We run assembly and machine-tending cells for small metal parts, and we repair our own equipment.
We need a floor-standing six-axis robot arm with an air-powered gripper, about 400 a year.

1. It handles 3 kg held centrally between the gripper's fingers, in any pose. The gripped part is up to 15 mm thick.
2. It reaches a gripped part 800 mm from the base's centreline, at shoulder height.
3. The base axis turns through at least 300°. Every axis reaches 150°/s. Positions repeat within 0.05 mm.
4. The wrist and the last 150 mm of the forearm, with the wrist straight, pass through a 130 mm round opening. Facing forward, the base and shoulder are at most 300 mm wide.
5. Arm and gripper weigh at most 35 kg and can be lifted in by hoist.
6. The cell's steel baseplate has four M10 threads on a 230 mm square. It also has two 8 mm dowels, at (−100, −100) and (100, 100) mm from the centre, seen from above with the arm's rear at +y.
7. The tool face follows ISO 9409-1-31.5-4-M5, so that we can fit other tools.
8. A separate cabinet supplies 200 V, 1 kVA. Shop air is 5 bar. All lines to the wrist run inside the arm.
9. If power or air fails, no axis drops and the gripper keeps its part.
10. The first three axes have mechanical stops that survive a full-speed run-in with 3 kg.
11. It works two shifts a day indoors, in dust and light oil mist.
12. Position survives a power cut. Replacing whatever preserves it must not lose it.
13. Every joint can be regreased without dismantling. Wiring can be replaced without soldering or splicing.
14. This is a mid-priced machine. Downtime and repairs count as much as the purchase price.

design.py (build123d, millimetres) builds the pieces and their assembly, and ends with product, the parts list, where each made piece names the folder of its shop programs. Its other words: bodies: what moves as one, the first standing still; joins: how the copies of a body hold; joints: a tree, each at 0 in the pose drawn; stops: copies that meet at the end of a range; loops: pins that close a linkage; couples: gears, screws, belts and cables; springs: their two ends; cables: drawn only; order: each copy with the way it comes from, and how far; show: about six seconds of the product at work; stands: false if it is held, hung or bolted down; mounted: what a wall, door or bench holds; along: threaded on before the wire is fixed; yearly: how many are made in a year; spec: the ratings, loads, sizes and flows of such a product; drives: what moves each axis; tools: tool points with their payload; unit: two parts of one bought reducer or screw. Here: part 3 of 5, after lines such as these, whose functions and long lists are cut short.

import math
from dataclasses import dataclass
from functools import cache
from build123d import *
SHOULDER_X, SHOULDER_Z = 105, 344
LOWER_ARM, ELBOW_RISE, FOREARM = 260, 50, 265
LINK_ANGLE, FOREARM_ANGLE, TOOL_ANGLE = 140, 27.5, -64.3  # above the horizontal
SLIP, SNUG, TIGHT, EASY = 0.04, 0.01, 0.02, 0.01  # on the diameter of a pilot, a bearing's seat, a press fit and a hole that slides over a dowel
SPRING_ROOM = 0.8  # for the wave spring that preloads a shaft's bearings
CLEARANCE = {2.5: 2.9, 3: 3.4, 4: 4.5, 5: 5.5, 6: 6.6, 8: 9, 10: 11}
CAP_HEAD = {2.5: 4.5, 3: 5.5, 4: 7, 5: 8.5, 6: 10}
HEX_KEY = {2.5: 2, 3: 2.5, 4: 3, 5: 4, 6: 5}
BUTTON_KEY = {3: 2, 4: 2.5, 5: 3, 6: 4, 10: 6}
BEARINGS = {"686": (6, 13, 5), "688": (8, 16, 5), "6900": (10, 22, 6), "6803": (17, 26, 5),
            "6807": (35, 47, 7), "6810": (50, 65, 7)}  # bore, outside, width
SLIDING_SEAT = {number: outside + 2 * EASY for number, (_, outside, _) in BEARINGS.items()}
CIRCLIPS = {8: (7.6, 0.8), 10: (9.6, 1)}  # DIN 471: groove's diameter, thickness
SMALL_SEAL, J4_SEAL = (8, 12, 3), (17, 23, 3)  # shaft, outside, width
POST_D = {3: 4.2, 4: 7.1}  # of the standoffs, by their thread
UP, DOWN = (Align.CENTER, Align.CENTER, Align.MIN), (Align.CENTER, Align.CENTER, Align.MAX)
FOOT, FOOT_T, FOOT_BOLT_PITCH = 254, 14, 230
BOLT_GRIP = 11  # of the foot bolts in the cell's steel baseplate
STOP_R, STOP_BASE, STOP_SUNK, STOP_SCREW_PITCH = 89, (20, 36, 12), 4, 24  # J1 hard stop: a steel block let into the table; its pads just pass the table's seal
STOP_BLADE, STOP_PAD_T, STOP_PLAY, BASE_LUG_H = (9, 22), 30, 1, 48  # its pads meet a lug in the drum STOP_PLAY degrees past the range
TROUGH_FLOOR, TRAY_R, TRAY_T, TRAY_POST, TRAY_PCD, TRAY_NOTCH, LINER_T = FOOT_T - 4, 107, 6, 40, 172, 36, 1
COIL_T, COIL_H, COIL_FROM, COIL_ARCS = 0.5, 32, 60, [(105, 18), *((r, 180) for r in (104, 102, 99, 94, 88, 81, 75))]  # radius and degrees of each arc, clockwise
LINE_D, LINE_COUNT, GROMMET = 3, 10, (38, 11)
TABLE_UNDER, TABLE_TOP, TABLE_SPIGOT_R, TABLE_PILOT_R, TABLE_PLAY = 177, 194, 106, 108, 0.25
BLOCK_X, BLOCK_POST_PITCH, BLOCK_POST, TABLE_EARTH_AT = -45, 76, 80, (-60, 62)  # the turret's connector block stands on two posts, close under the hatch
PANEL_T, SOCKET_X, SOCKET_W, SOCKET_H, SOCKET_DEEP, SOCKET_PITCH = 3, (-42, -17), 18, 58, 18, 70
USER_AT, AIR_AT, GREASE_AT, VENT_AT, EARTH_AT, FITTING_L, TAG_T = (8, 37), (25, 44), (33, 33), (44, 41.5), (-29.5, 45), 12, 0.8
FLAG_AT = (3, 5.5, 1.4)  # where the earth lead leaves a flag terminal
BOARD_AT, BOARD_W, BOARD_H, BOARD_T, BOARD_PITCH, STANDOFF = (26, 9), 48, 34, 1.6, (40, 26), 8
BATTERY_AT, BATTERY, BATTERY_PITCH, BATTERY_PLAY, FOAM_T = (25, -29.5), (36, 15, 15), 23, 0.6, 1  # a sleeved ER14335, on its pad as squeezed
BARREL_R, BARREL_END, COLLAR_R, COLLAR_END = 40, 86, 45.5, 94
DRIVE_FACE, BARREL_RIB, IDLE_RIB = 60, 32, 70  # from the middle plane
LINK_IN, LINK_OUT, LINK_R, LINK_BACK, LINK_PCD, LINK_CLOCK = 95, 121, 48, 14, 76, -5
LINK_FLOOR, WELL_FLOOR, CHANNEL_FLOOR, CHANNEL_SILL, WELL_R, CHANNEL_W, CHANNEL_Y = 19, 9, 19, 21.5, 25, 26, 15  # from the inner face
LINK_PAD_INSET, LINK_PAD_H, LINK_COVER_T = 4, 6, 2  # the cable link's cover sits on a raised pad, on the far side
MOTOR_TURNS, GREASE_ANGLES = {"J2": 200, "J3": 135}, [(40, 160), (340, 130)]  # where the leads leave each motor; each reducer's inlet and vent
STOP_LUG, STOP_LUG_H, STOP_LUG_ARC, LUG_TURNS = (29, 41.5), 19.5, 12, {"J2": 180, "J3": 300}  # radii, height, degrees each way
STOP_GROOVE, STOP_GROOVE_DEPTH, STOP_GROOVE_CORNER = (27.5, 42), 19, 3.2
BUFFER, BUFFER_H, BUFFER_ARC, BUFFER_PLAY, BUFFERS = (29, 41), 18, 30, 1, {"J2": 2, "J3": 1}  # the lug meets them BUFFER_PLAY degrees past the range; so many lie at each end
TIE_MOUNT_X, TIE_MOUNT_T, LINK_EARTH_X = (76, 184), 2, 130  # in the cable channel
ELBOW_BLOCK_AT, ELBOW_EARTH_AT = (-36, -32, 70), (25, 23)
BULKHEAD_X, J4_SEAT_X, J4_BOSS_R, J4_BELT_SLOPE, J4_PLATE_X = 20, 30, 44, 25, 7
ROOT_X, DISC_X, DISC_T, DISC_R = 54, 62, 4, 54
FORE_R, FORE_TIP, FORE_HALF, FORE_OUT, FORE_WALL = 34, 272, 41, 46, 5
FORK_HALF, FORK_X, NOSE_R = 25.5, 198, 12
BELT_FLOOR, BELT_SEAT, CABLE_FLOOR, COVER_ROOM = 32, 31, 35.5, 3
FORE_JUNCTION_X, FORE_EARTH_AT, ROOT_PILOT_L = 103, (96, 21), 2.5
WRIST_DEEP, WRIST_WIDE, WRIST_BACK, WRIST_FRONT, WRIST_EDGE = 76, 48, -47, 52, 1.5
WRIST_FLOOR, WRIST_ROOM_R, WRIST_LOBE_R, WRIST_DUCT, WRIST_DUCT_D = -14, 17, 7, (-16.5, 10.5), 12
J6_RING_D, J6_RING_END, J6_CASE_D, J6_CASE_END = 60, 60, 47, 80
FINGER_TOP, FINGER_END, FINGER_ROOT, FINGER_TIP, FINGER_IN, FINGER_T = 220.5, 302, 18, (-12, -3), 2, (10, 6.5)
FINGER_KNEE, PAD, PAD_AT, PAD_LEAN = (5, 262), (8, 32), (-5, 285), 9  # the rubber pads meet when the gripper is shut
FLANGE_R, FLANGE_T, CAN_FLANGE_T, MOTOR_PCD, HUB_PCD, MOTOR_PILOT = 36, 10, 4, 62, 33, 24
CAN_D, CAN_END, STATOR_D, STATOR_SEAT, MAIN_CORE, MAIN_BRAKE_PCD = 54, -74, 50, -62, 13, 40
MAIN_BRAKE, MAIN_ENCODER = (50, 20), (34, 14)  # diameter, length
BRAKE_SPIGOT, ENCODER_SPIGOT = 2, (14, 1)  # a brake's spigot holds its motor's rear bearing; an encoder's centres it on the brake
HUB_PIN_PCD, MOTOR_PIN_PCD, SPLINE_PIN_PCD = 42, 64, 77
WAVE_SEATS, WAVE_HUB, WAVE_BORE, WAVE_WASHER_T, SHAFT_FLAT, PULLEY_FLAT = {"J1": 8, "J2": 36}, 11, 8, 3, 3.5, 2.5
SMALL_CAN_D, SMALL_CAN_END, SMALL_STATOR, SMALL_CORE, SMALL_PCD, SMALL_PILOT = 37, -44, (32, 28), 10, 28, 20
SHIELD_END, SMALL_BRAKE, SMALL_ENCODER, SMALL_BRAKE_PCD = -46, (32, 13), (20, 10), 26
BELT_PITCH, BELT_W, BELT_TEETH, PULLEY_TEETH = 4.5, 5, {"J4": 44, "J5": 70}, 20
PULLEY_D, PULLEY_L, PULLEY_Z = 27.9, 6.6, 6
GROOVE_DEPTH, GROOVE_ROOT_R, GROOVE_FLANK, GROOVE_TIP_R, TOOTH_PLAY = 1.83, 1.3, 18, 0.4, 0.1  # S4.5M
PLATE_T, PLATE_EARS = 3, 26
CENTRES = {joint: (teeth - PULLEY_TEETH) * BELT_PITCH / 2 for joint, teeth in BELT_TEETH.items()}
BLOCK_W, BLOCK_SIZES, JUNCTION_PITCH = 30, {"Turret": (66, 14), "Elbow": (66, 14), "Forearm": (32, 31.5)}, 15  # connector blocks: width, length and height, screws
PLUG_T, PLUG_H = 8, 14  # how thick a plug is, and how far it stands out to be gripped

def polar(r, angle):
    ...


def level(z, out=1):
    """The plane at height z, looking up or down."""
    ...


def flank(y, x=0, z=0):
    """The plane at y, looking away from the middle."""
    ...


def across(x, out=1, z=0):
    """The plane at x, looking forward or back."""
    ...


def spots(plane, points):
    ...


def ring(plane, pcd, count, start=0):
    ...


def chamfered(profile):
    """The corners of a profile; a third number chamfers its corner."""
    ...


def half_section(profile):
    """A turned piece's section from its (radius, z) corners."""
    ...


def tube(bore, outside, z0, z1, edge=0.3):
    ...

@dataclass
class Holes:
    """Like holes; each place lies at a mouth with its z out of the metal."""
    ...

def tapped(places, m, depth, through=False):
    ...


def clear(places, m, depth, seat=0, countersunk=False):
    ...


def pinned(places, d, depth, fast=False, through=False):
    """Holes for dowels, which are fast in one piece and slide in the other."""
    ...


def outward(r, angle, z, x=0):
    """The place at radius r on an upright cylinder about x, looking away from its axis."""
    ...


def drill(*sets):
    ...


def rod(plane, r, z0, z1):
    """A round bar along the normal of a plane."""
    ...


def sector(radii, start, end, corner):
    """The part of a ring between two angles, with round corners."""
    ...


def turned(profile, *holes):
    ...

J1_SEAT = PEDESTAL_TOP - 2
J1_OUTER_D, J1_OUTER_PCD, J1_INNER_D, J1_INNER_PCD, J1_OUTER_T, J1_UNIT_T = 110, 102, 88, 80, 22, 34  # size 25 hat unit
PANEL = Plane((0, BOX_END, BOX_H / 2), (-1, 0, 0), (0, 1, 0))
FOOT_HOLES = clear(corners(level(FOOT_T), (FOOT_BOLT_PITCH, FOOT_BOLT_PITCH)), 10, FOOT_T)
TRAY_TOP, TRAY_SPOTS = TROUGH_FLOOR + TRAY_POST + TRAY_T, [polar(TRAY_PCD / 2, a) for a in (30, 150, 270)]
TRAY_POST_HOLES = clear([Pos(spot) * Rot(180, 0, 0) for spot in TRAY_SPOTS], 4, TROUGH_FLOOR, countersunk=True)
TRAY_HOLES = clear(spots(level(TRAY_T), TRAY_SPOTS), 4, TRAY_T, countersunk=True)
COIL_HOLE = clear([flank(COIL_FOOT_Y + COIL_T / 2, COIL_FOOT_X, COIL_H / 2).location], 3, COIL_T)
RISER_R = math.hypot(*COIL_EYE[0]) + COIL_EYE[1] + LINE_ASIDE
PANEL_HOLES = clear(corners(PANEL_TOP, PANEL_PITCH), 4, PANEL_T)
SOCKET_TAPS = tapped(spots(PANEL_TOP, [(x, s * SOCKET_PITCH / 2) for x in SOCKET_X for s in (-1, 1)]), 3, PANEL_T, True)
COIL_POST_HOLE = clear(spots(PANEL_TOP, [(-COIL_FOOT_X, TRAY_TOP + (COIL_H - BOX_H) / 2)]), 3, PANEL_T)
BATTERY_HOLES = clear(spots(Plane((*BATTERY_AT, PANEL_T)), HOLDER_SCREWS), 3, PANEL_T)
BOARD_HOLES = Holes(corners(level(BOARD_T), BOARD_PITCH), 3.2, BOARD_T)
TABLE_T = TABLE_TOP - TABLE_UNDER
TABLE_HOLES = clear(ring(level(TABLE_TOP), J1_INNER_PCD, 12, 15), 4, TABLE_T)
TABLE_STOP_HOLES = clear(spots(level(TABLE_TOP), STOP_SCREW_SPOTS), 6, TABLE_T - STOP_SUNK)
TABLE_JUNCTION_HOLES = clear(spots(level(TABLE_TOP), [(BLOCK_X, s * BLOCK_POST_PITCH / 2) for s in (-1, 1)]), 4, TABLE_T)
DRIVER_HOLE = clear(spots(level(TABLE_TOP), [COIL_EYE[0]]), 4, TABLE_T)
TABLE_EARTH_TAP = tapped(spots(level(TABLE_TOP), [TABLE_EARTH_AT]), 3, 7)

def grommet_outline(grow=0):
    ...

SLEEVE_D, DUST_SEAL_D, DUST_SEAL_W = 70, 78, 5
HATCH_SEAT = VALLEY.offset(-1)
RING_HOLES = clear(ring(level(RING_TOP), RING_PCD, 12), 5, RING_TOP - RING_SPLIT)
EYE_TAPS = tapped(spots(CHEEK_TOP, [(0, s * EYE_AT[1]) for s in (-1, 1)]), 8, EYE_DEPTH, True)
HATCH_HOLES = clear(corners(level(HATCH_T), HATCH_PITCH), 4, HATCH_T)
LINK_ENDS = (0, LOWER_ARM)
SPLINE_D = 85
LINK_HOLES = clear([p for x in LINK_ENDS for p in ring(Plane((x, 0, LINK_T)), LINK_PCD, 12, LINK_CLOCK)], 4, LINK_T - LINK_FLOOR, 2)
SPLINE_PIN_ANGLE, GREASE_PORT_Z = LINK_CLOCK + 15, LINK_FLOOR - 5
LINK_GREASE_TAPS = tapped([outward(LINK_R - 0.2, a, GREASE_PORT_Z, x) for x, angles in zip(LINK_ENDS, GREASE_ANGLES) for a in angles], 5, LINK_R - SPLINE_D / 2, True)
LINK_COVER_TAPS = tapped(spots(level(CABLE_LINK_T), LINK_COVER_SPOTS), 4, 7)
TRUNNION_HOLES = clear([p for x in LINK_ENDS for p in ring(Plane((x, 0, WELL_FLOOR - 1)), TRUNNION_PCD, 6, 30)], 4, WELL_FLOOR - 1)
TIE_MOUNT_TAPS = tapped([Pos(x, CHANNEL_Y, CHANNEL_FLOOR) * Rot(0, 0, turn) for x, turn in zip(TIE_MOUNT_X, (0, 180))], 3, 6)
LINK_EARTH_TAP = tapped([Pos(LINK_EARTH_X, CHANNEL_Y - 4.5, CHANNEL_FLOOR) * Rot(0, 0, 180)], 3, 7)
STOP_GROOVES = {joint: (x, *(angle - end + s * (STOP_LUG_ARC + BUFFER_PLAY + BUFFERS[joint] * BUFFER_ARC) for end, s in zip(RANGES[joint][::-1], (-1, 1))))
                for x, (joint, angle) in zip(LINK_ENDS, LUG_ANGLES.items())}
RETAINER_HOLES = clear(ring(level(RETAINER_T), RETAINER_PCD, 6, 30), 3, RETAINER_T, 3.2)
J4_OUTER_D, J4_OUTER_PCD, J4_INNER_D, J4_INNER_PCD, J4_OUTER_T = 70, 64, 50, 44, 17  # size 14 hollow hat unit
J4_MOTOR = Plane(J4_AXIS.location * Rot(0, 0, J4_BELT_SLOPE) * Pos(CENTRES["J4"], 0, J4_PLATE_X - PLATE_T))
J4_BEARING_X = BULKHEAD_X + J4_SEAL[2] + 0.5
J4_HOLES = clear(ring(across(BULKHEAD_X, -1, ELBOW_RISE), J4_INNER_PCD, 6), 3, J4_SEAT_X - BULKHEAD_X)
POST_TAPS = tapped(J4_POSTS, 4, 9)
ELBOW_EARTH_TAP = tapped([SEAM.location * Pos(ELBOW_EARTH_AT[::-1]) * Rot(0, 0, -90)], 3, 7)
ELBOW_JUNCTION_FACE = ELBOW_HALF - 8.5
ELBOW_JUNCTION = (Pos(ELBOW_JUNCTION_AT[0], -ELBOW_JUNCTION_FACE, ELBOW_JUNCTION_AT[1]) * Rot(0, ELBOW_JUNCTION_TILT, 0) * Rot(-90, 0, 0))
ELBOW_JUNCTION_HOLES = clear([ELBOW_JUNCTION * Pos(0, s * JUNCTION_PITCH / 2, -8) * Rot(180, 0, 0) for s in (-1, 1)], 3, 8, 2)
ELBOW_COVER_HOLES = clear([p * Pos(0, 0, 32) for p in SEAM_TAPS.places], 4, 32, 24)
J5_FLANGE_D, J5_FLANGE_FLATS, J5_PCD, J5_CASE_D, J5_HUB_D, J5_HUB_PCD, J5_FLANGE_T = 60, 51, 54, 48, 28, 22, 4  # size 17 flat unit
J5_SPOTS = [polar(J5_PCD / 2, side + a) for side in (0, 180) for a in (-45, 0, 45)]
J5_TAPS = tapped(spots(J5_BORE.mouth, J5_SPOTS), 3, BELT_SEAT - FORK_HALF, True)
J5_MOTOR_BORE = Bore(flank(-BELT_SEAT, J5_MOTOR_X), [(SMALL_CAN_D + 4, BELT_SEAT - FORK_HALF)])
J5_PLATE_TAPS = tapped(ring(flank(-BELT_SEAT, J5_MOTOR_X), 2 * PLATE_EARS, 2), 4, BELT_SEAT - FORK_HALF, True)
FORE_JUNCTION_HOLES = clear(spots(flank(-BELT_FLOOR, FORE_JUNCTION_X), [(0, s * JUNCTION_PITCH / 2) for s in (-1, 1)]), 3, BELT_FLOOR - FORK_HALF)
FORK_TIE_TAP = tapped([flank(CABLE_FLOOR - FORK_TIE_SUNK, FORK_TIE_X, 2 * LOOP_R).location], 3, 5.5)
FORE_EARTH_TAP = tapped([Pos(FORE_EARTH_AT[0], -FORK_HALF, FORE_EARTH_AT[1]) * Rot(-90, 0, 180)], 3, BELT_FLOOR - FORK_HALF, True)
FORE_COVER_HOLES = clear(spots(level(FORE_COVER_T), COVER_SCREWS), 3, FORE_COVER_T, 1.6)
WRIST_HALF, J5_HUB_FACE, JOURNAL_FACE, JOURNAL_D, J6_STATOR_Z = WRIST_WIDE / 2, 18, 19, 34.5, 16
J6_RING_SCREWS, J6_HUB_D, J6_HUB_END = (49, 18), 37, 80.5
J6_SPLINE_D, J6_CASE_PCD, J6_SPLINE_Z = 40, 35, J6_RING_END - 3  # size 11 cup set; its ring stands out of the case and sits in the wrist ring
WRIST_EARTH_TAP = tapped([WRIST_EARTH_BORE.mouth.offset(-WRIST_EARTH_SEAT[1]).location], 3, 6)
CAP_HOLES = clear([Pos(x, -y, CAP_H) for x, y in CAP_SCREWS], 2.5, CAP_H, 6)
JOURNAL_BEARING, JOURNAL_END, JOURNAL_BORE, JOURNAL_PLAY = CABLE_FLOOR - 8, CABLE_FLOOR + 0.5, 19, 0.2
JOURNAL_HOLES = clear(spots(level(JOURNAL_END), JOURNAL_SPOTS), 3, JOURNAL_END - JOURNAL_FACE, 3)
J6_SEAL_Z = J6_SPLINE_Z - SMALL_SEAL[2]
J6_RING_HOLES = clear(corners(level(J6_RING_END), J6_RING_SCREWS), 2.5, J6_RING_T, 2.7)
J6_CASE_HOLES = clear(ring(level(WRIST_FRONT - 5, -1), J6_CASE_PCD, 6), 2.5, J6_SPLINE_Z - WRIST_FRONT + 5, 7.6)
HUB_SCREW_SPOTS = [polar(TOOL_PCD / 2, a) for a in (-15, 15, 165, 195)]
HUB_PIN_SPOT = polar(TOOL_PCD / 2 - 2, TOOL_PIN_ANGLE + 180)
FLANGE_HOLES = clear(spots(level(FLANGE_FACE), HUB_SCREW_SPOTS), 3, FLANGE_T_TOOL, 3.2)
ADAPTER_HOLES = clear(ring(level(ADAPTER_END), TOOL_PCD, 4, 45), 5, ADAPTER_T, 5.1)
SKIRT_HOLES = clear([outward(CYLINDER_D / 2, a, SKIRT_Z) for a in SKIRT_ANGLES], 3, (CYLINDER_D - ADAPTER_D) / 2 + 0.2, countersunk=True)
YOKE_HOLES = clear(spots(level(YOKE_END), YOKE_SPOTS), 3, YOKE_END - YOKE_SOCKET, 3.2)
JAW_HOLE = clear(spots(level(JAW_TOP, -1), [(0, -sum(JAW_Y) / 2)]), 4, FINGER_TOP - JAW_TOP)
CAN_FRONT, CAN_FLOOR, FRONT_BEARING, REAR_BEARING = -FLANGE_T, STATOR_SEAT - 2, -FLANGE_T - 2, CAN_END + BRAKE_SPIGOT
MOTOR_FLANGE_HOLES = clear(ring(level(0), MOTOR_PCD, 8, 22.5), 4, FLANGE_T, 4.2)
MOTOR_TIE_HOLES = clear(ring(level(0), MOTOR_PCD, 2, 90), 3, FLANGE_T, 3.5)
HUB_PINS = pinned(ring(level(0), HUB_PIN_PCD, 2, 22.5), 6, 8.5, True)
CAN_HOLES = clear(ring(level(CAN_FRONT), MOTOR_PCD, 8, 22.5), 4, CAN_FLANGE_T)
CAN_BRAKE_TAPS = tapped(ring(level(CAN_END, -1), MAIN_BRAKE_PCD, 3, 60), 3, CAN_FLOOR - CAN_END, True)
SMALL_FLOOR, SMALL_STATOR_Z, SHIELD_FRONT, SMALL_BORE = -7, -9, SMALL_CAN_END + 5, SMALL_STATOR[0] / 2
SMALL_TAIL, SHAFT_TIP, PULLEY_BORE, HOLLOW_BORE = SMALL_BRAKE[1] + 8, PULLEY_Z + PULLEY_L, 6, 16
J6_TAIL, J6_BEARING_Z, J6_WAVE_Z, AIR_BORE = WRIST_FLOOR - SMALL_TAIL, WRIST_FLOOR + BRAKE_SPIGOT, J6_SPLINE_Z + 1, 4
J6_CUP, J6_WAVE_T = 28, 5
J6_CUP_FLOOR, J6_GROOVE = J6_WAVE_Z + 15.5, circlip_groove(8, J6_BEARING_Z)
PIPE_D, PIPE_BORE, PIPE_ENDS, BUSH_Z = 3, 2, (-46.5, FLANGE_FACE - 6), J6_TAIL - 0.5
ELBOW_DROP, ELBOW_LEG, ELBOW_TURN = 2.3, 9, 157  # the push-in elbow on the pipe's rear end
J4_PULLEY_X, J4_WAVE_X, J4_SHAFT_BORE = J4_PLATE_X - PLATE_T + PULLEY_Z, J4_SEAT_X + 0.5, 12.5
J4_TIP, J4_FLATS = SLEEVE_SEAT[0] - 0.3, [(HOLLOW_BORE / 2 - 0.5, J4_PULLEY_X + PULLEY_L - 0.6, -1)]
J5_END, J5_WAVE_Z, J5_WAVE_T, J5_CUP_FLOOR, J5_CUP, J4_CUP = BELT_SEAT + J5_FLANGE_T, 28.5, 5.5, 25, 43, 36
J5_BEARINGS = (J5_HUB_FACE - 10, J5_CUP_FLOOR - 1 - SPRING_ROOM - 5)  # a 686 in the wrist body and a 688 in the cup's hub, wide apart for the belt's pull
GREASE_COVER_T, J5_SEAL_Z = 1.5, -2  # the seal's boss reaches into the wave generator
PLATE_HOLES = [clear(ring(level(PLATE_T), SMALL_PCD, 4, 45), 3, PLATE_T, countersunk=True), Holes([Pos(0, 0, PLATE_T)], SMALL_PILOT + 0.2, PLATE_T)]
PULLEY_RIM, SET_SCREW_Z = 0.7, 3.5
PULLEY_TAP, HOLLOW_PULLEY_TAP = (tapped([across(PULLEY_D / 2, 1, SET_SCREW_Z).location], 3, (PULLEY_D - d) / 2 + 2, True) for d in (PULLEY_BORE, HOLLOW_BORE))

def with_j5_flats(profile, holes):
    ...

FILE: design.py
def motor_plate(ears):
    """The belt runs along x, and so do the slots; ears is the angle at which they stand."""
    with BuildPart() as plate:
        with BuildSketch():
            Circle(SMALL_CAN_D / 2 + 1.5)
            SlotCenterToCenter(2 * PLATE_EARS, 15, rotation=ears)
            with PolarLocations(PLATE_EARS, 2, ears, rotate=False):
                SlotCenterToCenter(2.5, CLEARANCE[4], mode=Mode.SUBTRACT)
        extrude(amount=PLATE_T)
        drill(*PLATE_HOLES)
    return plate.part


def make_j4_motor_plate():
    return motor_plate(90)


def make_j5_motor_plate():
    return motor_plate(0)


def pulley_blank(bore_d):
    return [(bore_d / 2, 0), (PULLEY_D / 2 + 1.5, 0), (PULLEY_D / 2 + 1.5, PULLEY_RIM, 0.2), (PULLEY_D / 2, PULLEY_RIM),
            (PULLEY_D / 2, PULLEY_L, 0.2), (bore_d / 2, PULLEY_L, 0.3)]


def groove_form(play=0, over=1):
    """A pulley's groove, or with play a belt's tooth. The pulley's rim lies at the origin and its middle toward -x; the flanks run on past the rim."""
    root, (c, s) = GROOVE_ROOT_R - play, polar(1, GROOVE_FLANK)
    x, y = GROOVE_ROOT_R - GROOVE_DEPTH - root * s, root * c
    mouth = y + (over - x) * s / c
    with BuildSketch() as form:
        with BuildLine():
            Polyline((x, -y), (over, -mouth), (over, mouth), (x, y))
            ThreePointArc((x, y), (play - GROOVE_DEPTH, 0), (x, -y))
        make_face()
    return form.sketch


@cache
def pulley_teeth():
    groove = groove_form()
    with BuildSketch() as teeth:
        Circle(PULLEY_D / 2)
        with PolarLocations(PULLEY_D / 2, PULLEY_TEETH):
            add(groove, mode=Mode.SUBTRACT)
        fillet([v for v in teeth.vertices() if math.hypot(v.X, v.Y) > PULLEY_D / 2 - 0.01], GROOVE_TIP_R)
    return teeth.sketch


def pulley(bore_d, tap):
    """20 grooves for an S4.5M belt, with one flange."""
    with BuildPart() as wheel:
        revolve(half_section(pulley_blank(bore_d)), Axis.Z)
        extrude(level(PULLEY_RIM) * (Face(Wire.make_circle(PULLEY_D)) - pulley_teeth()), PULLEY_L, dir=(0, 0, 1), mode=Mode.SUBTRACT)
        drill(tap)
    return wheel.part


def make_pulley():
    return pulley(PULLEY_BORE, PULLEY_TAP)


def make_hollow_pulley():
    return pulley(HOLLOW_BORE, HOLLOW_PULLEY_TAP)


# ================================================================== bought parts
def make_belt(joint):
    """S4.5M, 5 wide; the pulleys lie at the origin and along +x."""
    span, r, tooth = CENTRES[joint], PULLEY_D / 2, groove_form(TOOTH_PLAY, 0.3)
    straight = [Pos(BELT_PITCH * k, s * r) * Rot(0, 0, 90 * s) for s in (-1, 1) for k in range(1, round(span / BELT_PITCH))]
    wrapped = [Pos(x) * Rot(0, 0, side + a) * Pos(r) for x, side in ((0, 180), (span, 0)) for a in range(-90, 91, 360 // PULLEY_TEETH)]
    with BuildPart() as belt:
        with BuildSketch():
            with Locations((span / 2, 0)):
                SlotCenterToCenter(span, PULLEY_D + 2.2)
                SlotCenterToCenter(span, PULLEY_D, mode=Mode.SUBTRACT)
            with Locations(*straight, *wrapped):
                add(tooth)
        extrude(amount=BELT_W)
    return belt.part


def socket_head(section, key, top, depth):
    with BuildPart() as screw:
        revolve(section, Axis.Z)
        with BuildSketch(level(top)):
            RegularPolygon(key / 2, 6, major_radius=False)
        extrude(amount=-depth, mode=Mode.SUBTRACT)
    return screw.part


@cache
def make_screw(kind):
    """By its standard's name, such as ISO4762 M4x12."""
    standard, size = kind.split(" M")
    m, length = (float(n) for n in size.split("x"))
    shank = [(0, -length), (m / 2, -length, 0.1 * m)]
    if standard == "ISO4762":
        head = CAP_HEAD[m] / 2
        return socket_head(half_section([*shank, (m / 2, 0), (head, 0), (head, m, 0.08 * m), (0, m)]), HEX_KEY[m], m, 0.55 * m)
    if standard == "ISO10642":
        return socket_head(half_section([*shank, (m / 2, -0.62 * m), (1.12 * m, 0), (0, 0)]), BUTTON_KEY[m], 0, 0.45 * m)
    if standard == "ISO4026":
        return socket_head(half_section([*shank, (m / 2, 0), (0, 0)]), m / 2, 0, 0.6 * m)
    if standard == "ISO4017":
        with BuildPart() as bolt:
            revolve(half_section([*shank, (m / 2, 0), (0, 0)]), Axis.Z)
            with BuildSketch():
                RegularPolygon(CAP_HEAD[m] / 2, 6, major_radius=False)
            extrude(amount=2 * m / 3)
        return bolt.part
    head, high = (0.95 * m if m < 10 else 8.75), 0.55 * m
    with BuildSketch(Plane.XZ) as section:
        with BuildLine():
            Polyline((0.39 * m, high), (0, high), *chamfered([*shank, (m / 2, 0), (head, 0), (head, 0.08 * m)]))
            RadiusArc((head, 0.08 * m), (0.39 * m, high), -1.25 * m)
        make_face()
    return socket_head(section.sketch, BUTTON_KEY[m], high, 0.35 * m)


def make_dowel(d, length):
    return turned([(0, 0), (d / 2, 0, 0.3), (d / 2, length, 0.3), (0, length)])


@cache
def make_bearing(number):
    inside, outside, width = BEARINGS[number]
    split_d = inside + 0.32 * (outside - inside)
    inner, outer = tube(inside, split_d, 0, width, 0.15), tube(split_d + 0.1, outside, 0, width)
    ball = 2 if inside > 30 else 0.4
    inner[2:2] = race(split_d / 2 + 0.03, width / 2, -1, ball)
    return turned(inner), turned([*outer, *race(split_d / 2 + 0.02, width / 2, 1, ball)])


def make_o_ring(bore_d, cord):
    with BuildPart() as seal:
        Torus((bore_d + cord) / 2, cord / 2)
    return seal.part


def make_wave_spring(number):
    inside, outside, _ = BEARINGS[number]
    return turned(tube(inside + 0.6 * (outside - inside), outside - 0.3, 0, SPRING_ROOM, 0.1))


def make_circlip(shaft):
    d, thick = CIRCLIPS[shaft]
    with BuildPart() as clip:
        with BuildSketch():
            Circle(0.65 * shaft)
            Circle(d / 2, mode=Mode.SUBTRACT)
            with Locations((d / 2, 0)):
                Rectangle(d, 1.2, mode=Mode.SUBTRACT)
        extrude(amount=-thick)
    return clip.part


def make_stop_buffer():
    with BuildPart() as buffer:
        extrude(sector(BUFFER, -BUFFER_ARC / 2, BUFFER_ARC / 2, 2.3), BUFFER_H, dir=(0, 0, 1))
    return buffer.part


def make_block(*sizes):
    with BuildPart() as block:
        Box(*sizes, align=UP)
    return block.part


def make_lip_seal(shaft, outside, width):
    r, big = shaft / 2, outside / 2
    k = min((big - r) / 4, 1)
    return turned([(big, 0, 0.3 * k), (big, width), (big - k, width), (big - k, 1), (r + 1.8 * k, 1), (r + 0.6 * k, width - 0.6), (r, width - 1), (r + k, 0)])


def make_stator(outside, bore_d, length):
    """Laminations between the end turns. It is bonded in, as warm aluminium would let go of a shrink fit."""
    r, big = bore_d / 2, (outside - SLIP) / 2
    return turned([(r + 1, 0, 0.8), (big, 0, 0.3), (big, length, 0.3), (r + 1, length, 0.8), (r + 1, length - 3), (r, length - 3), (r, 3), (r + 1, 3)])


def on_flat(profile):
    """A disc whose hub has the D bore of a motor's shaft."""
    with BuildPart() as disc:
        revolve(half_section([(0, profile[0][1]), *profile, (0, profile[-1][1])]), Axis.Z)
        with BuildSketch():
            Circle(4 + SLIP / 2)
            split(bisect_by=across(SHAFT_FLAT + SLIP / 2), keep=Keep.BOTTOM)
        extrude(amount=20, both=True, mode=Mode.SUBTRACT)
    return disc.part


def make_brake(outside, length, holes, number):
    """Coil body and pressure plate, with a spigot for the bearing's seat; then the friction disc, which slides on the shaft's flat. Both hang below z = 0."""
    r, disc, (d, deep) = outside / 2, 0.32 * outside, ENCODER_SPIGOT
    spigot = (BEARINGS[number][1] - SLIP) / 2
    body = turned([(0.88 * spigot, 0), (0.88 * spigot, BRAKE_SPIGOT), (spigot, BRAKE_SPIGOT, 0.2), (spigot, 0), (r, 0, 0.3), (r, -length, 0.3), (d / 2, -length), (d / 2, deep - length), (6, deep - length),
                   (6, -4.1), (disc + 0.5, -4.1), (disc + 0.5, -1.9), (0.88 * spigot, -1.9)], holes)
    return body, on_flat([(5.2, -0.5), (5.2, -2), (disc, -2), (disc, -4), (5.2, -4), (5.2, -8)])


def make_encoder(flange, outside, length, holes):
    """Aluminium case with its spigot, then the code disc on its hub; both hang below z = 0."""
    r, spigot, high = outside / 2, (ENCODER_SPIGOT[0] - SLIP) / 2, ENCODER_SPIGOT[1] - 0.2
    case = turned([(6, high), (spigot, high, 0.2), (spigot, 0), (flange / 2, 0), (flange / 2, -2), (r, -2), (r, -length, 1), (4.4, -length), (4.4, 1.5 - length), (r - 1, 1.5 - length),
                   (r - 1, -1.5), (6, -1.5)], holes)
    return case, on_flat([(5.5, -2), (5.5, -5), (r - 1.5, -5), (r - 1.5, -6)])


def race(r, z, side, ball=2):
    """The V of a race, rising through z on the inner ring and falling on the outer, where side is 1."""
    r += 0.03 * side
    return [(r, z - ball), (r + ball, z), (r, z + ball)][::-side]

def make_wave_generator(cup_d, bore_d, hub_d, hub, cam, flat=False):
    """Hub, cam and its thin ball bearing; hub and cam are (from, to) along the axis. The hub is bored to order."""
    r, big, (h0, h1), (z0, z1) = bore_d / 2, cup_d / 2 - 0.7, hub, cam
    balls = [(big - 1.5, z1), (big - 1.5, z1 - 1), (big - 4.5, z1 - 1), (big - 4.5, z1)]
    rear = [(hub_d / 2, h0), (hub_d / 2, z0)] if h0 < z0 else []
    front = [(hub_d / 2 + 2 * (h1 < z1), z) for z in (z1, h1)] if h1 != z1 else []
    outside = [*rear, (big, z0, 0.3), (big, z1, 0.3), *balls, *front]
    return on_flat(outside) if flat else turned([(r, h0), *outside, (r, h1)])


def o_ring_groove(d, z, up):
    """For a 1.5 cord, in a face at z; the corners run outward."""
    return [(d / 2 - 1.05, z), (d / 2 - 1.05, z - up * 1.15), (d / 2 + 1.05, z - up * 1.15), (d / 2 + 1.05, z)]


def make_hat_unit(cup_d, outer_d, outer_t, inner_d, length, recess, seals, outer_holes, inner_holes):
    """Flexspline with the outer race, then circular spline with the inner race; z = 0 is the hat's brim."""
    cup, path, middle = cup_d / 2, inner_d / 2 + 1, (outer_t + 3) / 2
    hat = turned([(cup - 0.6, length - 0.5), (cup - 0.6, recess), (path - 1, recess), (path - 1, 0), *o_ring_groove(seals[0], 0, -1), (outer_d / 2, 0, 0.3), (outer_d / 2, outer_t, 0.3),
                  (path + 0.03, outer_t), *race(path, middle, 1), (path + 0.03, recess + 0.6), (cup, recess + 0.6), (cup, length - 0.5)], outer_holes)
    spline = turned([(cup + 1.5, recess + 1.8), (path - 0.03, recess + 1.8), *race(path, middle, -1), (path - 0.03, outer_t), (inner_d / 2, outer_t), (inner_d / 2, length, 0.3),
                     *(o_ring_groove(seals[1], length, 1)[::-1] if seals[1] else []), (cup + 0.05, length), (cup + 0.05, length - 7), (cup + 1.5, length - 7)], inner_holes)
    return hat, spline


CUP_FLOOR, CUP_END, CUP_SEAL_D = 23, LINK_IN + LINK_FLOOR - DRIVE_FACE, 67.5
CUP_HOLES = clear(ring(level(CUP_FLOOR), HUB_PCD, 8), 5, CUP_FLOOR)

CUP_PINS = pinned([place * Rot(180, 0, 0) for place in HUB_PINS.places], 6, 8.5)


def make_cup_unit(cup_d, grease_angles):
    """The cup on its fixed hub, then the circular spline on the sleeve that turns the link, with its two grease ways."""
    cup, path, teeth = cup_d / 2, 26, CUP_END - 8
    ways = Holes([outward(SPLINE_D / 2, a, CUP_END - LINK_FLOOR + GREASE_PORT_Z) * Rot(-20, 0, 0) * Pos(0, 0, 1) for a in grease_angles], 2.5, (SPLINE_D / 2 - cup) * 1.06 + 0.5)
    flexspline = turned([(MOTOR_PILOT / 2, 0), (path - 0.03, 0, 0.3), *race(path, 11, -1), (path - 0.03, 18), (22, 18), (22, 20), (cup, 20, 0.4), (cup, CUP_END - 0.5),
                         (cup - 0.6, CUP_END - 0.5), (cup - 0.6, 20.6), (21.5, 20.6), (21.5, CUP_FLOOR), (7, CUP_FLOOR), (7, 3.3), (MOTOR_PILOT / 2, 3.3)], CUP_HOLES, CUP_PINS)
    spline = turned([(path + 0.03, 3), (SLEEVE_D / 2, 3, 1), (SLEEVE_D / 2, CUP_END - 10), (SPLINE_D / 2, CUP_END - 10, 0.3), (SPLINE_D / 2, CUP_END, 0.3),
                     *o_ring_groove(CUP_SEAL_D, CUP_END, 1)[::-1], (cup + 0.05, CUP_END), (cup + 0.05, teeth), (cup + 1.5, teeth), (cup + 1.5, 18.5),
                     (path + 0.03, 18.5), *race(path, 11, 1)], SPLINE_TAPS, SPLINE_PINS, ways)
    return flexspline, spline


SPLINE_TAPS = tapped(ring(level(CUP_END), LINK_PCD, 12, LINK_CLOCK), 4, 10, True)
SPLINE_PINS = pinned(ring(level(CUP_END), SPLINE_PIN_PCD, 2, SPLINE_PIN_ANGLE), 5, 8.5)
J1_OUTER_HOLES = clear(ring(level(J1_OUTER_T), J1_OUTER_PCD, 12), 4, J1_OUTER_T)
J1_SPLINE_TAPS = tapped(ring(level(J1_UNIT_T), J1_INNER_PCD, 12, 15), 4, 12)
J4_UNIT_T = ROOT_X - J4_SEAT_X
J4_OUTER_HOLES = clear(ring(level(J4_OUTER_T), J4_OUTER_PCD, 8, 22.5), 3, J4_OUTER_T)
J4_SPLINE_TAPS = tapped(ring(level(J4_UNIT_T), J4_INNER_PCD, 6), 3, 8)
J5_CUP_HOLES = clear(ring(level(J5_CUP_FLOOR), J5_HUB_PCD, 6), 3, J5_CUP_FLOOR - J5_HUB_FACE)
J6_CASE_TAPS = tapped(ring(level(J6_SPLINE_Z, -1), J6_CASE_PCD, 6), 2.5, 6.5)
J6_HUB_TAPS = tapped(spots(level(J6_HUB_END), HUB_SCREW_SPOTS), 3, 5, True)
J6_HUB_PIN = pinned(spots(level(J6_HUB_END), [HUB_PIN_SPOT]), 3, 4.5)


def make_j5_unit():
    cup, path, seat, shoulder = J5_CUP / 2, 18, SLIDING_SEAT["688"] / 2, J5_BEARINGS[1] + 5 + SPRING_ROOM
    flexspline = turned([(seat, J5_HUB_FACE, 0.3), (J5_HUB_D / 2, J5_HUB_FACE, 0.3), (J5_HUB_D / 2, 20.5), (path - 0.03, 20.5), *race(path, 22.6, -1), (path - 0.03, J5_CUP_FLOOR),
                         (cup, J5_CUP_FLOOR), (cup, J5_WAVE_Z + J5_WAVE_T), (cup - 0.6, J5_WAVE_Z + J5_WAVE_T), (cup - 0.6, J5_CUP_FLOOR + 0.5), (15, J5_CUP_FLOOR + 0.5),
                         (15, J5_CUP_FLOOR), (6, J5_CUP_FLOOR), (6, shoulder), (seat, shoulder)], J5_CUP_HOLES)
    spline = with_j5_flats([(path + 0.03, 20.5), (J5_CASE_D / 2, 20.5, 0.3), (J5_CASE_D / 2, BELT_SEAT), (J5_FLANGE_D / 2, BELT_SEAT), (J5_FLANGE_D / 2, J5_END), (cup + 0.05, J5_END),
                            (cup + 0.05, J5_WAVE_Z), (cup + 0.6, J5_WAVE_Z), (cup + 0.6, 24.7), (path + 0.03, 24.7), *race(path, 22.6, 1)], clear(spots(level(J5_END), J5_SPOTS), 3, J5_FLANGE_T))
    return flexspline, spline


def make_j6_unit():
    cup, path, floor, pilot, teeth = J6_CUP / 2, J6_HUB_D / 2, J6_CUP_FLOOR, (J6_SPLINE_D - SLIP) / 2, J6_WAVE_Z + J6_WAVE_T
    flexspline = turned([(6, floor), (cup - 0.5, floor), (cup - 0.5, J6_WAVE_Z - 0.5), (cup, J6_WAVE_Z - 0.5), (cup, floor + 1), (path - 0.03, floor + 1), *race(path, 77, -1),
                         (path - 0.03, J6_HUB_END), (8, J6_HUB_END), (8, J6_HUB_END - 2.2), (6, J6_HUB_END - 2.2)], J6_HUB_TAPS, J6_HUB_PIN)
    spline = turned([(cup + 0.02, J6_SPLINE_Z), (pilot, J6_SPLINE_Z, 0.3), (pilot, J6_RING_END + 0.1), (J6_CASE_D / 2, J6_RING_END + 0.1), (J6_CASE_D / 2, J6_CASE_END, 0.3), (path + 0.03, J6_CASE_END),
                     *race(path, 77, 1), (path + 0.03, floor), (cup + 1, floor), (cup + 1, teeth), (cup + 0.02, teeth)], J6_CASE_TAPS)
    return flexspline, spline


# A connector block is a frame of sockets. The cores that arrive are crimped to contacts and clicked into the sockets' backs, so nothing is cross-wired,
# and each plug meets its own circuit pole for pole. All plugs face the cover that opens the room, in two rows with a finger's width between them.
#   J1 to J6, 5 poles:          U, V, W, brake +, brake -
#   J1 to J6 encoder, 5 poles:  +5 V, 0 V, data +, data -, battery
#   power, 32 poles at the base's socket, 22 out of the turret and 10 out of the elbow:   the five of J6, J5, J4 and J3, the lamp's two, the five of J2 and J1
#   signal, 34, 24 and 10 poles:   the five of the encoders J6, J5, J4 and J3, the user's four, the five of J2 and J1
# The air tube and the earth lead pass the blocks uncut. A plug is (row, place along the row, length); no two in a block are keyed alike.
PLUGS = {"Turret": {"J1": (-1, -24, 12), "J2": (-1, -8, 12), "J1 encoder": (-1, 8, 10), "J2 encoder": (-1, 24, 10), "power": (1, -16, 32), "signal": (1, 19, 25)},
         "Elbow": {"J3": (-1, -24, 12), "J3 encoder": (-1, -8, 10), "power": (-1, 8, 14), "signal": (-1, 24, 12),
                   "user": (1, -24, 8), "lamp": (1, -8, 8), "J4": (1, 8, 12), "J4 encoder": (1, 24, 10)},
         "Forearm": {"J6 encoder": (-1, -8, 10), "J5": (-1, 8, 12), "J6": (1, -8, 12), "J5 encoder": (1, 8, 10)}}
ELBOW_BLOCK, EAR_T, FOOT_DEEP = Plane(ELBOW_BLOCK_AT, (0, 0, 1), (-1, 0, 0)).location, 3, ELBOW_JUNCTION_FACE + ELBOW_BLOCK_AT[1] - BLOCK_SIZES["Elbow"][0] / 2
EAR_HOLES = clear(spots(level(EAR_T), [(0, s * BLOCK_POST_PITCH / 2) for s in (-1, 1)]), 4, EAR_T)
FORE_BLOCK_TAPS = tapped(spots(level(0, -1), [(0, s * JUNCTION_PITCH / 2) for s in (-1, 1)]), 3, 8)
ELBOW_BLOCK_TAPS = tapped([ELBOW_BLOCK.inverse() * ELBOW_JUNCTION * place for place in FORE_BLOCK_TAPS.places], 3, FOOT_DEEP, True)


def socket_at(block, name):
    row, along, _ = PLUGS[block][name]
    return row * (BLOCK_W - PLUG_T) / 2, along


def junction(block):
    length, high = BLOCK_SIZES[block]
    with BuildPart() as frame:
        Box(BLOCK_W, length, high, align=UP)
        for name, (*_, long) in PLUGS[block].items():
            with Locations((*socket_at(block, name), high)):
                Box(PLUG_T, long, PLUG_H, align=UP)
    return frame.part


def make_turret_junction():
    with BuildPart() as block:
        add(junction("Turret"))
        Box(12, BLOCK_POST_PITCH + 12, EAR_T, align=UP)
        drill(EAR_HOLES)
    return block.part


def make_elbow_junction():
    with BuildPart() as block:
        add(junction("Elbow"))
        with Locations((0, -(BLOCK_SIZES["Elbow"][0] + FOOT_DEEP) / 2, 0)):
            Box(20, FOOT_DEEP, 31, align=UP)
        drill(ELBOW_BLOCK_TAPS)
    return block.part


def make_fore_junction():
    with BuildPart() as block:
        add(junction("Forearm"))
        drill(FORE_BLOCK_TAPS)
    return block.part


def make_panel_socket():
    with BuildPart() as socket:
        with BuildSketch():
            SlotOverall(SOCKET_PITCH + 12, SOCKET_W + 4, rotation=90)
        extrude(amount=3)
        with BuildSketch(level(-SOCKET_DEEP)):
            RectangleRounded(SOCKET_W, SOCKET_H, 1.5)
        extrude(amount=SOCKET_DEEP + 20)
        with BuildSketch(level(8)):
            RectangleRounded(SOCKET_W - 3, SOCKET_H - 3, 1)
        extrude(amount=12, mode=Mode.SUBTRACT)
        with Locations((0, 0, 8)), GridLocations(4.3, 4.3, 3, 12):
            Cylinder(0.8, 8, align=UP)
        drill(clear(spots(level(3), [(0, s * SOCKET_PITCH / 2) for s in (-1, 1)]), 3, 3))
    return socket.part


def make_fitting(thread, length, head, high, bore_d):
    """A threaded body below z = 0 and a round head above it, with a way through."""
    return turned([(bore_d / 2, -length), (thread / 2, -length, 0.4), (thread / 2, 0), (head / 2, 0), (head / 2, high, 0.8), (bore_d / 2, high)])


GREASE_UNION_TAP = tapped([Pos(0, 0, 10)], 6, 7)


def make_grease_union():
    with BuildPart() as union:
        add(make_fitting(8, FITTING_L, 12, 10, 3))
        drill(GREASE_UNION_TAP)
    return union.part


def make_post(m, length):
    return turned(tube(m, POST_D[m], 0, length, 0.1))


def make_grease_nipple():
    return turned([(0, -5.5), (3, -5.5, 0.4), (3, 0), (4, 0), (4, 3, 0.4), (2.3, 3), (2.3, 6), (3.25, 7.5), (2.2, 10), (0, 10)])


def make_nut(thread, flats, high):
    with BuildPart() as nut:
        with BuildSketch():
            RegularPolygon(flats / 2, 6, major_radius=False)
            Circle(thread / 2, mode=Mode.SUBTRACT)
        extrude(amount=high)
    return nut.part


def make_port_plug():
    return socket_head(half_section([(0, -7), (5, -7, 0.6), (5, 0), (10, 0), (10, 2.5, 0.8), (5.5, 2.5), (5.5, 4.5, 0.6), (0, 4.5)]), 5, 4.5, 4)


def make_lamp():
    with BuildPart() as lamp:
        Cylinder(9, 9, align=UP)
        fillet(lamp.edges().sort_by(Axis.Z)[-1], 7)
        Cylinder(6, 12, align=DOWN)
    return lamp.part


def make_battery():
    with BuildPart() as pack:
        Box(*BATTERY, align=DOWN)
        fillet(pack.edges(), 3)
    return pack.part


def make_earth_tag(m):
    """The lead leaves along y, 3.5 m from the screw."""
    with BuildPart() as tag:
        with BuildSketch():
            Circle(m)
            with Locations((0, 1.25 * m)):
                Rectangle(0.75 * m, 1.5 * m)
            Circle(m / 2 + 0.15, mode=Mode.SUBTRACT)
        extrude(amount=TAG_T)
        add(rod(Plane((0, 0, m / 2), z_dir=(0, 1, 0)), m / 2 - 0.1, 1.5 * m, 3.5 * m))
    return tag.part


def make_flag_tag():
    """The earth lead runs uncut through its barrel, so that one loose screw doesn't break the chain."""
    half, aside, high = FLAG_AT
    with BuildPart() as tag:
        with BuildSketch():
            Circle(half)
            with Locations((0, aside / 2)):
                Rectangle(2 * half - 1, aside)
            Circle(1.65, mode=Mode.SUBTRACT)
        extrude(amount=TAG_T)
        add(rod(Plane((0, aside, high), z_dir=(1, 0, 0)), high - 0.1, -half, half))
    return tag.part


def make_tie_mount(wide, low, high):
    """A screwed foot, and the tie that it holds round the harness; the tie's opening is wide, and runs from low to high."""
    with BuildPart() as mount:
        with BuildSketch(), Locations((5, 0)):
            RectangleRounded(20, 12, 2)
        extrude(amount=TIE_MOUNT_T)
        with BuildSketch(across(9)):
            with Locations((0, (high + 2) / 2)):
                RectangleRounded(wide + 2, high, 2.5)
            with Locations((0, (low + high) / 2)):
                RectangleRounded(wide, high - low, 1.5, mode=Mode.SUBTRACT)
        extrude(amount=3.6)
        drill(clear([Pos(0, 0, TIE_MOUNT_T)], 3, TIE_MOUNT_T, countersunk=True))
    return mount.part


def make_air_elbow():
    """z = 0 is the end of the pipe in its upper collet; the tube leaves along x."""
    side = across(0, 1, -ELBOW_DROP)
    with BuildPart() as fitting:
        add([rod(Plane.XY, 3.2, -ELBOW_DROP - 3.2, 7), rod(side, 3, 0, ELBOW_LEG)])
        add([rod(Plane.XY, PIPE_D / 2, 0, 7), rod(Plane.XY, PIPE_BORE / 2 + 0.1, -ELBOW_DROP - 1.5, 0), rod(side, PIPE_BORE / 2, 0, ELBOW_LEG)], mode=Mode.SUBTRACT)
    return fitting.part


def make_grommet():
    """Split, with a slit that grips the lines side by side; z = 0 is the table's top."""
    with BuildPart() as grommet:
        extrude(grommet_outline(), -TABLE_T)
        extrude(grommet_outline(4), 2)
        with BuildSketch(), Locations((-RISER_R, 0)):
            SlotOverall(LINE_COUNT * LINE_D, LINE_D, rotation=90)
        extrude(amount=TABLE_T, both=True, mode=Mode.SUBTRACT)
    return grommet.part


# ================================================================== where everything stands
BASE, FLIP = Pos(0, 0, BOLT_GRIP), Rot(180, 0, 0)
SHOULDER = BASE * Pos(SHOULDER_X, 0, SHOULDER_Z)
ARM = SHOULDER * Rot(0, -LINK_ANGLE, 0)
ELBOW = ARM * Pos(LOWER_ARM, 0, 0) * Rot(0, LINK_ANGLE - FOREARM_ANGLE, 0)
FORE = ELBOW * Pos(0, 0, ELBOW_RISE)
WRIST = FORE * Pos(FOREARM, 0, 0) * Rot(0, 90 + FOREARM_ANGLE - TOOL_ANGLE, 0)
AT_PANEL, AT_HATCH = BASE * PANEL.location, BASE * HATCH_SEAT.location
AT_BOARD = AT_PANEL * Pos(*BOARD_AT, PANEL_T - STANDOFF) * FLIP
AT_SOCKETS = [AT_PANEL * Pos(x, 0, PANEL_T) for x in SOCKET_X]
AT_HOLDER, AT_EARTH = AT_PANEL * Pos(*BATTERY_AT), AT_PANEL * Pos(*EARTH_AT) * FLIP
AT_EARTH_TAGS = [AT_EARTH, AT_EARTH * Pos(0, 0, TAG_T) * Rot(0, 0, -90)]
AT_TRAY, AT_COIL = BASE * Pos(0, 0, TRAY_TOP - TRAY_T), BASE * Pos(0, 0, TRAY_TOP)
AT_BATTERIES = [AT_HOLDER * Pos(0, s * BATTERY_PITCH / 2) for s in (1, -1)]
AT_J1_UNIT = BASE * Pos(0, 0, J1_SEAT)
AT_DRIVEN_LINK, AT_CABLE_LINK = ARM * flank(-LINK_IN).location, ARM * flank(LINK_IN).location
AT_MAIN = [BASE * level(TABLE_TOP, -1).location * Rot(0, 0, 90),  # each turned so that its leads face their way out
           SHOULDER * flank(-DRIVE_FACE).location * Rot(0, 0, MOTOR_TURNS["J2"]), ELBOW * flank(-DRIVE_FACE).location * Rot(0, 0, MOTOR_TURNS["J3"])]
AT_WAVES = [frame * Pos(0, 0, WAVE_SEATS[joint]) for frame, joint in zip(AT_MAIN, ("J1", "J2", "J2"))]
AT_SPLINES = [ARM * flank(-DRIVE_FACE, x).location for x in LINK_ENDS]
AT_RETAINERS = [barrel * flank(BARREL_END).location * Rot(0, 0, turn) for barrel, turn in zip((SHOULDER, ELBOW), LUG_TURNS.values())]
AT_BUFFERS = [AT_CABLE_LINK * Pos(x, 0, STOP_GROOVE_DEPTH) * Rot(0, 0, end + s * (k + 0.5) * BUFFER_ARC) * FLIP
              for joint, (x, *ends) in STOP_GROOVES.items() for end, s in zip(ends, (1, -1)) for k in range(BUFFERS[joint])]
AT_STOP = BASE * Pos(0, 0, TABLE_UNDER + STOP_SUNK)
AT_STOP_PADS = [AT_STOP * flank(s * STOP_BLADE[0] / 2, STOP_R, STOP_BASE[0] / 2 - STOP_BASE[2] - STOP_BLADE[1]).location for s in (-1, 1)]
AT_TRUNNIONS = [ARM * flank(BARREL_END, x).location for x in LINK_ENDS]
AT_J4, AT_J4_UNIT = FORE * across(0).location, FORE * across(ROOT_X, -1).location
AT_J5, AT_J5_HUB = FORE * Pos(FOREARM, 0, 0) * Plane.XZ.location, WRIST * Plane.XZ.location
AT_JOURNAL = WRIST * Rot(-90, 0, 0)
AT_PLATES = [ELBOW * J4_MOTOR.location, FORE * J5_MOTOR_BORE.mouth.location]
AT_SMALL = [plate * Rot(0, 0, 180) for plate in AT_PLATES]
AT_SMALL_TAILS = [*(motor * Pos(0, 0, SHIELD_END) for motor in AT_SMALL), WRIST * Pos(0, 0, WRIST_FLOOR)]
AT_SMALL_BRAKES = [tail * Rot(0, 0, turn) for tail, turn in zip(AT_SMALL_TAILS, (90, 90, 0))]
AT_SMALL_STATORS = [*(motor * Pos(0, 0, SMALL_STATOR_Z - SMALL_STATOR[1]) for motor in AT_SMALL), WRIST * Pos(0, 0, J6_STATOR_Z)]
AT_J4_BELT = AT_J4 * Rot(0, 0, J4_BELT_SLOPE) * Pos(0, 0, J4_PULLEY_X)
AT_J4_FLAT = Rot(0, 0, J4_BELT_SLOPE + 4 * 360 / PULLEY_TEETH)  # the set screw lies in a groove, under the outlet's hole
AT_HOLLOW_PULLEY = AT_J4 * AT_J4_FLAT * Pos(0, 0, J4_PULLEY_X + PULLEY_L) * FLIP
AT_PULLEYS = [*(motor * Pos(0, 0, PULLEY_Z) for motor in AT_SMALL), AT_J5 * Pos(0, 0, BELT_SEAT + SHAFT_TIP) * FLIP]
AT_BLOCKS = {"Turret": BASE * Pos(BLOCK_X, 0, TABLE_TOP + BLOCK_POST), "Elbow": ELBOW * ELBOW_BLOCK, "Forearm": FORE * Pos(FORE_JUNCTION_X, -FORK_HALF, 0) * Rot(-90, 0, 0)}
AT_ARM_TAGS = [frame * tap.places[0] for frame, tap in ((BASE, TABLE_EARTH_TAP), (AT_CABLE_LINK, LINK_EARTH_TAP), (ELBOW, ELBOW_EARTH_TAP), (FORE, FORE_EARTH_TAP), (WRIST, WRIST_EARTH_TAP))]
AT_TIES = [*TIE_MOUNT_TAPS.heads(AT_CABLE_LINK), *FORK_TIE_TAP.heads(FORE)]
AT_GREASE_UNIONS = [AT_PANEL * Pos(*at, PANEL_T) for at in (GREASE_AT, VENT_AT)]
AT_SMALL_FRONTS = [*(motor * Pos(0, 0, SMALL_FLOOR) for motor in AT_SMALL), WRIST * Pos(0, 0, WRIST_FRONT - 5)]
AT_WRIST_SEALS = [AT_J5 * Pos(0, 0, J5_END + J5_SEAL_Z + SMALL_SEAL[2]) * FLIP, WRIST * Pos(0, 0, J6_SEAL_Z), WRIST * Pos(0, 0, J6_CUP_FLOOR + SMALL_SEAL[2]) * FLIP]
AT_PADS = [WRIST * Pos(PAD_AT[0], s * FINGER_IN, PAD_AT[1]) * Rot(0, -PAD_LEAN, 0) * Rot(90 * s, 0, 0) for s in (1, -1)]
AT_FORE_COVERS = [FORE * flank(s * FORE_HALF).location for s in (-1, 1)]
AT_CAP = WRIST * level(WRIST_BACK, -1).location
AT_AIR_ELBOW = WRIST * Pos(0, 0, PIPE_ENDS[0]) * Rot(0, 0, ELBOW_TURN)
AT_JAWS = [WRIST, WRIST * Rot(0, 0, 180)]
STATOR_LENGTHS, STATOR_BORES = (48, 28), (30, 18)
MAIN_CUP, ELBOW_CUP = 62.5, 50.5  # strain wave sizes 25 and 20
MAIN_BRAKE_HOLES = clear(ring(level(0), MAIN_BRAKE_PCD, 3, -60), 3, MAIN_BRAKE[1])
SMALL_BRAKE_HOLES = clear(ring(level(0), SMALL_BRAKE_PCD, 2), 2.5, SMALL_BRAKE[1])


def under(holes, frames, depth):
    """Heads on the far side of holes, depth below their mouths."""
    return [frame * place * Pos(0, 0, -depth) * FLIP for frame in frames for place in holes.places]


def over(holes, frames, height=0):
    """Heads in their counterbores, or height above the mouths of holes."""
    return [head * Pos(0, 0, height) for frame in frames for head in holes.heads(frame)]


# Every screw is set with medium thread locker, which also seals the threads that lead out of a grease chamber.
# Cap screws are class 12.9, and the driven link's button heads 10.9. Pilots and the joint faces of covers get liquid gasket
SCREWS = {
    "Foot bolt": (f"ISO7380 M10x{FOOT_T + BOLT_GRIP}", over(FOOT_HOLES, [BASE])),
    "Panel screw": ("ISO7380 M4x10", over(PANEL_HOLES, [AT_PANEL])),
    "Socket screw": ("ISO7380 M3x6", over(SOCKET_TAPS, [AT_PANEL], 3)),
    "Board screw": ("ISO7380 M3x6", over(BOARD_HOLES, [AT_BOARD])),
    "Earth screw": ("ISO7380 M4x12", [AT_EARTH * Pos(0, 0, 2 * TAG_T)]),
    "Battery screw": ("ISO7380 M3x8", over(BATTERY_HOLES, [AT_PANEL])),
    "Tray post screw": ("ISO10642 M4x20", over(TRAY_POST_HOLES, [BASE])),
    "Tray screw": ("ISO10642 M4x12", over(TRAY_HOLES, [AT_TRAY])),
    "Band bolt": ("ISO4017 M3x6", under(COIL_HOLE, [AT_COIL], COIL_T)),  # held by its flats, while the post is driven on to it from outside
    "Band screw": ("ISO7380 M3x8", over(COIL_POST_HOLE, [AT_PANEL])),
    "Driver screw": ("ISO4762 M4x25", over(DRIVER_HOLE, [BASE])),
    "J1 unit screw": ("ISO4762 M4x30", over(J1_OUTER_HOLES, [AT_J1_UNIT])),
    "Table screw": ("ISO4762 M4x25", over(TABLE_HOLES, [BASE])),
    "Stop screw": ("ISO4762 M6x20", over(TABLE_STOP_HOLES, [BASE])),
    "Eye plug": ("ISO4026 M8x10", over(EYE_TAPS, [BASE])),
    "Grease plug": ("ISO4026 M5x5", over(LINK_GREASE_TAPS, [AT_DRIVEN_LINK])),
    "Ring screw": ("ISO7380 M5x10", over(RING_HOLES, [BASE])),
    "Hatch screw": ("ISO7380 M4x8", over(HATCH_HOLES, [AT_HATCH])),
    "Motor screw": ("ISO4762 M4x20", under(CAN_HOLES, AT_MAIN[:1], CAN_FLANGE_T) + over(MOTOR_FLANGE_HOLES, AT_MAIN[1:])),
    "Tie screw": ("ISO4762 M3x10", over(MOTOR_TIE_HOLES, AT_MAIN)),
    "Main brake screw": ("ISO4762 M3x30", over(CAN_BRAKE_TAPS, AT_MAIN, MAIN_BRAKE[1] + 2)),
    "Wave screw": ("ISO7380 M4x10", [wave * Pos(0, 0, WAVE_HUB + WAVE_WASHER_T) for wave in AT_WAVES]),
    "Cup screw": ("ISO4762 M5x35", over(CUP_HOLES, AT_MAIN[1:])),
    "Link screw": ("ISO7380 M4x12", over(LINK_HOLES, [AT_DRIVEN_LINK])),
    "Retainer screw": ("ISO4762 M3x10", over(RETAINER_HOLES, AT_RETAINERS)),
    "Trunnion screw": ("ISO4762 M4x14", over(TRUNNION_HOLES, [AT_CABLE_LINK])),
    "Link cover screw": ("ISO7380 M4x8", over(LINK_COVER_TAPS, [AT_CABLE_LINK], LINK_COVER_T)),
    "Tie mount screw": ("ISO10642 M3x6", [tie * Pos(0, 0, TIE_MOUNT_T) for tie in AT_TIES]),
    "Arm earth screw": ("ISO7380 M3x6", [tag * Pos(0, 0, TAG_T) for tag in AT_ARM_TAGS]),
    "Table junction screw": ("ISO4762 M4x25", under(TABLE_JUNCTION_HOLES, [BASE], TABLE_T)),
    "Post screw": ("ISO4762 M4x12", over(EAR_HOLES, [AT_BLOCKS["Turret"]])),

    "Junction screw": ("ISO7380 M3x12", over(ELBOW_JUNCTION_HOLES, [ELBOW]) + over(FORE_JUNCTION_HOLES, [FORE])),
    "Elbow cover screw": ("ISO4762 M4x16", over(ELBOW_COVER_HOLES, [ELBOW])),
    "J4 unit screw": ("ISO4762 M3x16", over(J4_HOLES, [ELBOW])),
    "Forearm screw": ("ISO4762 M3x25", over(J4_OUTER_HOLES, [AT_J4_UNIT])),
    "J4 plate screw": ("ISO7380 M4x10", over(POST_TAPS, [ELBOW], PLATE_T)),
    "J5 plate screw": ("ISO7380 M4x8", over(J5_PLATE_TAPS, [FORE], PLATE_T)),
    "Small motor screw": ("ISO10642 M3x8", over(PLATE_HOLES[0], AT_PLATES)),
    "Small brake screw": ("ISO4762 M2.5x20", under(SMALL_BRAKE_HOLES, AT_SMALL_BRAKES, SMALL_BRAKE[1] + 2)),
    "Set screw": ("ISO4026 M3x6", over(PULLEY_TAP, AT_PULLEYS, PULLEY_FLAT + 6 - PULLEY_D / 2)),
    "Hollow pulley screw": ("ISO4026 M3x4", over(HOLLOW_PULLEY_TAP, [AT_HOLLOW_PULLEY], J4_FLATS[0][0] + 4 - PULLEY_D / 2)),
    "Journal screw": ("ISO4762 M3x20", over(JOURNAL_HOLES, [AT_JOURNAL])),
    "J5 unit screw": ("ISO7380 M3x10", over(J5_TAPS, [FORE], J5_FLANGE_T + GREASE_COVER_T)),
    "J5 cup screw": ("ISO4762 M3x12", over(J5_CUP_HOLES, [AT_J5_HUB])),
    "Forearm cover screw": ("ISO7380 M3x8", over(FORE_COVER_HOLES, AT_FORE_COVERS)),
    "Cap screw": ("ISO4762 M2.5x12", over(CAP_HOLES, [AT_CAP])),
    "Wrist ring screw": ("ISO4762 M2.5x12", over(J6_RING_HOLES, [WRIST])),
    "J6 unit screw": ("ISO4762 M2.5x8", over(J6_CASE_HOLES, [WRIST])),
    "Flange screw": ("ISO4762 M3x8", over(FLANGE_HOLES, [WRIST])),
    "Gripper bolt": ("ISO4762 M5x8", over(ADAPTER_HOLES, [WRIST])),
    "Skirt screw": ("ISO10642 M3x8", over(SKIRT_HOLES, [WRIST])),
    "Yoke screw": ("ISO4762 M3x10", over(YOKE_HOLES, [WRIST])),
    "Finger screw": ("ISO4762 M4x12", over(JAW_HOLE, AT_JAWS)),
}
AT_BEARINGS = {
    "6900": [motor * Pos(0, 0, z) for motor in AT_MAIN for z in (FRONT_BEARING, REAR_BEARING)],
    "6810": [trunnion * Pos(0, 0, -8) for trunnion in AT_TRUNNIONS],
    "688": [*(motor * Pos(0, 0, z) for motor in AT_SMALL for z in (SMALL_FLOOR, SMALL_CAN_END)), WRIST * Pos(0, 0, WRIST_FRONT - 5), WRIST * Pos(0, 0, J6_BEARING_Z),
            AT_J5 * Pos(0, 0, J5_BEARINGS[1])],
    "6803": [AT_J4 * Pos(0, 0, x) for x in (J4_BEARING_X, ROOT_X)],
    "686": [AT_J5 * Pos(0, 0, J5_BEARINGS[0])],
    "6807": [AT_JOURNAL * Pos(0, 0, JOURNAL_BEARING)],
}
